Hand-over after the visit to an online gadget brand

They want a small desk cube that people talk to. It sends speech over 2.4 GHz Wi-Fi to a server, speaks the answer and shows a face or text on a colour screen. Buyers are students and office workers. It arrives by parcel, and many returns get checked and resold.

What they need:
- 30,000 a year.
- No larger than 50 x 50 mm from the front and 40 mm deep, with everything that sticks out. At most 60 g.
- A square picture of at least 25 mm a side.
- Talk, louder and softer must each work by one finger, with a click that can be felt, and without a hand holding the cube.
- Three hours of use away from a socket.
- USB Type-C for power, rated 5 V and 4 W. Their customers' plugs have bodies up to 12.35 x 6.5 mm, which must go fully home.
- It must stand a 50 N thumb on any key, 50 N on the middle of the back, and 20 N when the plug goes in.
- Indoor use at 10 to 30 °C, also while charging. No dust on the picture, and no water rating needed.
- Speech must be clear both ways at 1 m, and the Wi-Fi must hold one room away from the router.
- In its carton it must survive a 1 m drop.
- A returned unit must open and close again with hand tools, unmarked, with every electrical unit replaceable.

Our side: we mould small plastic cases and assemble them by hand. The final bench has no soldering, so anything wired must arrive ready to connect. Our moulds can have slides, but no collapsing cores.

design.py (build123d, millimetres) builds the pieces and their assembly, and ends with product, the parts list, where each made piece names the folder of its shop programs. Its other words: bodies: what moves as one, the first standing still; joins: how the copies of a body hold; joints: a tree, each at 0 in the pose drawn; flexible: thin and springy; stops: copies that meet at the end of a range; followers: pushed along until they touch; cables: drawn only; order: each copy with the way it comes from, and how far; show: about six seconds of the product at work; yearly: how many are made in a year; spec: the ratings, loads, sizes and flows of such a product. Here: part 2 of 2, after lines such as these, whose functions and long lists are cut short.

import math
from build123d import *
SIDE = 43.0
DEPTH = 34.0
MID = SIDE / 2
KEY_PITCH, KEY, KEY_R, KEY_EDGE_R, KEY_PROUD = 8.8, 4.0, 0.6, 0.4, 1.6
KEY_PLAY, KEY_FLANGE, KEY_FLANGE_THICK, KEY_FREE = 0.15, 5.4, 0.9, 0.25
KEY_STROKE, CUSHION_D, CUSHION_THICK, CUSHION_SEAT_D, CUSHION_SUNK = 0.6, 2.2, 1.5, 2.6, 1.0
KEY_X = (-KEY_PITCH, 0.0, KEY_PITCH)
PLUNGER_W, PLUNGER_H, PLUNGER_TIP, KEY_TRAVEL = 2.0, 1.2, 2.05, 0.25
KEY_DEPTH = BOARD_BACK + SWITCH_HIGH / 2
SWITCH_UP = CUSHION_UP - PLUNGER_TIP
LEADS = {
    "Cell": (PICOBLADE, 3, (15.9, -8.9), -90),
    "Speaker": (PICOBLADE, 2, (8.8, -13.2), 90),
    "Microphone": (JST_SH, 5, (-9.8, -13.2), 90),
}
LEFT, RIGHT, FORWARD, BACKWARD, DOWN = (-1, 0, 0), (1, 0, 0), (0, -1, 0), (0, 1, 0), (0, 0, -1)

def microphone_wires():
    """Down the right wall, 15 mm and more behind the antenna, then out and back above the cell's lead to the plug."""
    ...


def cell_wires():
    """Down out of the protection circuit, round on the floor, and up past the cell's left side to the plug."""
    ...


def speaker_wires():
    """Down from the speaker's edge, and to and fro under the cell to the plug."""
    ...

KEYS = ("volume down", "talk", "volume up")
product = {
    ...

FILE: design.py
    "joins": [
        *[[f"Switch body-{n}", "Main board-1", "solder"] for n in (1, 2, 3)],
        *[[f"{name} socket-1", "Main board-1", "solder"] for name in ("USB", "Display", *LEADS)],
        ["Microphone-1", "Microphone board-1", "solder"],
        *[[f"{name} plug-1", f"{name} socket-1", "press"] for name in LEADS],  # held by their contacts and a friction lock
        ["Display tail-1", "Display socket-1", "press"],  # slid in without force and locked by the socket's slider
        # Pressure-sensitive adhesive comes on the tapes, foams, cushions and film, and is cut with their windows; the pane has it on its rim
        *[[f"Key cushion-{n}", f"Key cap-{n}", "glue"] for n in (1, 2, 3)],
        ["Pane-1", "Bezel-1", "glue"],
        ["Display gasket-1", "Pane-1", "glue"],
        ["Display pad-1", "Display backlight-1", "glue"],
        ["Vent tape-1", "Shell-1", "glue"],
        ["Vent mesh-1", "Vent tape-1", "glue"],
        ["Microphone tape-1", "Shell-1", "glue"],
        ["Microphone mesh-1", "Microphone tape-1", "glue"],
        ["Microphone seal-1", "Microphone mesh-1", "glue"],
        ["Microphone seal-1", "Microphone board-1", "glue"],
        ["Insulating sheet-1", "Shell-1", "glue"],
        ["Cell-1", "Insulating sheet-1", "glue"],
        ["Speaker gasket-1", "Rear cover-1", "glue"],
        ["Speaker mesh-1", "Speaker gasket-1", "glue"],
        ["Speaker-1", "Speaker gasket-1", "glue"],
    ],
    "joints": [
        *[{"name": key, "type": "slide", "on": "case", "moves": f"{key} key", "at": [x, KEY_DEPTH, SIDE], "axis": DOWN, "range": [-KEY_FREE, KEY_STROKE]}
          for key, x in zip(KEYS, KEY_X)],
        *[{"name": f"{key} plunger", "type": "slide", "on": "case", "moves": f"{key} switch", "at": [x, KEY_DEPTH, MID + SWITCH_UP], "axis": DOWN, "range": [0, KEY_TRAVEL]}
          for key, x in zip(KEYS, KEY_X)],
    ],
    "stops": [
        *[{"joint": key, "at": -KEY_FREE, "between": [f"Key cap-{n}", "Shell-1"]} for n, key in enumerate(KEYS, 1)],
        *[{"joint": key, "at": KEY_STROKE, "between": [f"Key cap-{n}", "Main board-1"]} for n, key in enumerate(KEYS, 1)],
        *[{"joint": f"{key} plunger", "at": KEY_TRAVEL, "between": [f"Switch plunger-{n}", f"Switch body-{n}"]} for n, key in enumerate(KEYS, 1)],
    ],
    # Each switch's dome holds its plunger up against the cap's cushion
    "followers": [{"joint": f"{key} plunger", "between": [f"Switch plunger-{n}", f"Key cushion-{n}"], "toward": -1} for n, key in enumerate(KEYS, 1)],
    # Rails:  VBUS  USB socket, 5 V, 0.8 A (1.3 A peak): charger (270 mA, half from 40 degrees at the cell) and, through a Schottky diode, VSYS
    #         VBAT  cell, 3.7 V, 0.5 A (1.05 A peak), by its three-wire lead; a MOSFET joins it to VSYS while no cable is in
    #         VSYS  3.5 to 4.7 V, 0.5 A at full volume (1.05 A peak): amplifier and buck converter
    #         3V3   buck converter, 0.6 A peak: radio module, display, microphone; USB or the talk key starts it,
    #               the module holds it on, and a capacitor keeps it on for over a second, through a reset
    # Loads:  speaker, 8 ohm, 0.55 A peak: MAX98357A, two-wire lead
    #         microphone: the module's I2S input, five-wire lead
    #         display and backlight, 45 mA: the module's SPI and a MOSFET, by the tail
    "cables": [*cell_wires(), *speaker_wires(), *microphone_wires()],
    "order": [
        {"group": "electronics", "steps": [
            {"put": ["Main board-1"]},
            *[{"put": [f"Switch body-{n}", f"Switch plunger-{n}"], "from": BACKWARD, "travel": 10} for n in (1, 2, 3)],
            {"put": [f"{name} socket-1" for name in ("USB", "Display", *LEADS)], "from": BACKWARD, "travel": 10},
        ]},
        *[{"group": f"{key} key", "steps": [
            {"put": [f"Key cap-{n}"]},
            {"put": [f"Key cushion-{n}"], "from": DOWN, "travel": 5},
        ]} for n, key in enumerate(KEYS, 1)],
        {"group": "vent", "steps": [
            {"put": ["Vent mesh-1"]},
            {"put": ["Vent tape-1"], "from": RIGHT, "travel": 5},
        ]},
        {"group": "ear", "steps": [
            {"put": ["Microphone board-1"]},
            {"put": ["Microphone-1"], "from": LEFT, "travel": 5},
            *[{"put": [f"Microphone {layer}-1"], "from": RIGHT, "travel": 5} for layer in ("seal", "mesh", "tape")],
        ]},
        {"group": "back", "steps": [
            {"put": ["Rear cover-1"]},
            {"put": ["Speaker mesh-1"], "from": FORWARD, "travel": 25},
            {"put": ["Speaker gasket-1"], "from": FORWARD, "travel": 25},
            {"put": ["Speaker-1"], "from": FORWARD, "travel": 25},
        ]},
        # The bezel lies on its face: its ribs locate the display, its pegs the board
        {"group": "front", "steps": [
            {"put": ["Bezel-1"]},
            {"put": ["Pane-1"], "from": BACKWARD, "travel": 10},
            {"put": ["Display gasket-1"], "from": BACKWARD, "travel": 10},
            {"put": ["Display glass-1", "Display backlight-1", "Display tail-1"], "from": BACKWARD, "travel": 15},
            {"put": ["Display pad-1"], "from": BACKWARD, "travel": 10},
            # The tail is held upright while the board goes in, and is then folded over its edge and locked in the socket
            {"put": ["@electronics"], "from": BACKWARD, "travel": 15},
            # The plugs hang on their leads out of the shell, which stands beside the open board; the cell's goes in last
            *[{"put": [f"{name} plug-1"], "from": BACKWARD, "travel": 15} for name in ("Microphone", "Speaker", "Cell")],
        ]},
        {"put": ["Shell-1"]},
        {"put": ["@vent"], "path": [[-6, 0, 0], [0, 25, 0]]},
        # The microphone board goes in clear of the wall, and then straight onto it
        {"put": ["@ear"], "path": [[-3, 0, 0], [0, 20, 0]]},
        {"put": ["Insulating sheet-1"], "from": BACKWARD, "travel": 20},
        {"put": ["Cell-1"], "from": BACKWARD, "travel": 20},
        # The three leads are passed forward under the tray before the cover goes on
        {"put": ["@back"], "from": BACKWARD, "travel": 20},
        {"put": [f"Screw-{n}" for n in (5, 6, 7, 8)], "from": BACKWARD, "travel": 15},
        # The shell lies on its top until the board is in, so that the caps stay in their openings
        *[{"put": [f"@{key} key"], "path": [[0, 0, -6], [0, -15, 0]]} for key in KEYS],
        {"put": ["@front"], "from": FORWARD, "travel": 20},
        {"put": [f"Screw-{n}" for n in (1, 2, 3, 4)], "from": FORWARD, "travel": 15},
    ],
    "show": [
        {"move": {"talk": KEY_STROKE}, "seconds": 0.6},
        {"light": True, "seconds": 0.8},
        {"move": {"talk": 0}, "seconds": 0.4},
        *[{"move": {key: to}, "seconds": 0.5} for key in ("volume up", "volume up", "volume down", "talk") for to in (KEY_STROKE, 0)],
    ],
    "spec": {
        "size": [SIDE, DEPTH, SIDE + KEY_PROUD],
        "grams": 50,
        "volts": 5,
        "watts": 4,  # the most that it draws: charging, with a full sine tone. Charging and talking, about 1.2 W stay in the case as heat
        "run_hours": 3,
        "loads": [
            {"on": "Key cap-2", "newtons": 50, "way": DOWN},  # a thumb's full force
            {"on": "Rear cover-1", "newtons": 50, "way": FORWARD, "at": [0, DEPTH, MID]},
            {"on": "USB socket-1", "newtons": 20, "way": RIGHT},  # the most that a Type-C plug takes to push in
        ],
    },
}
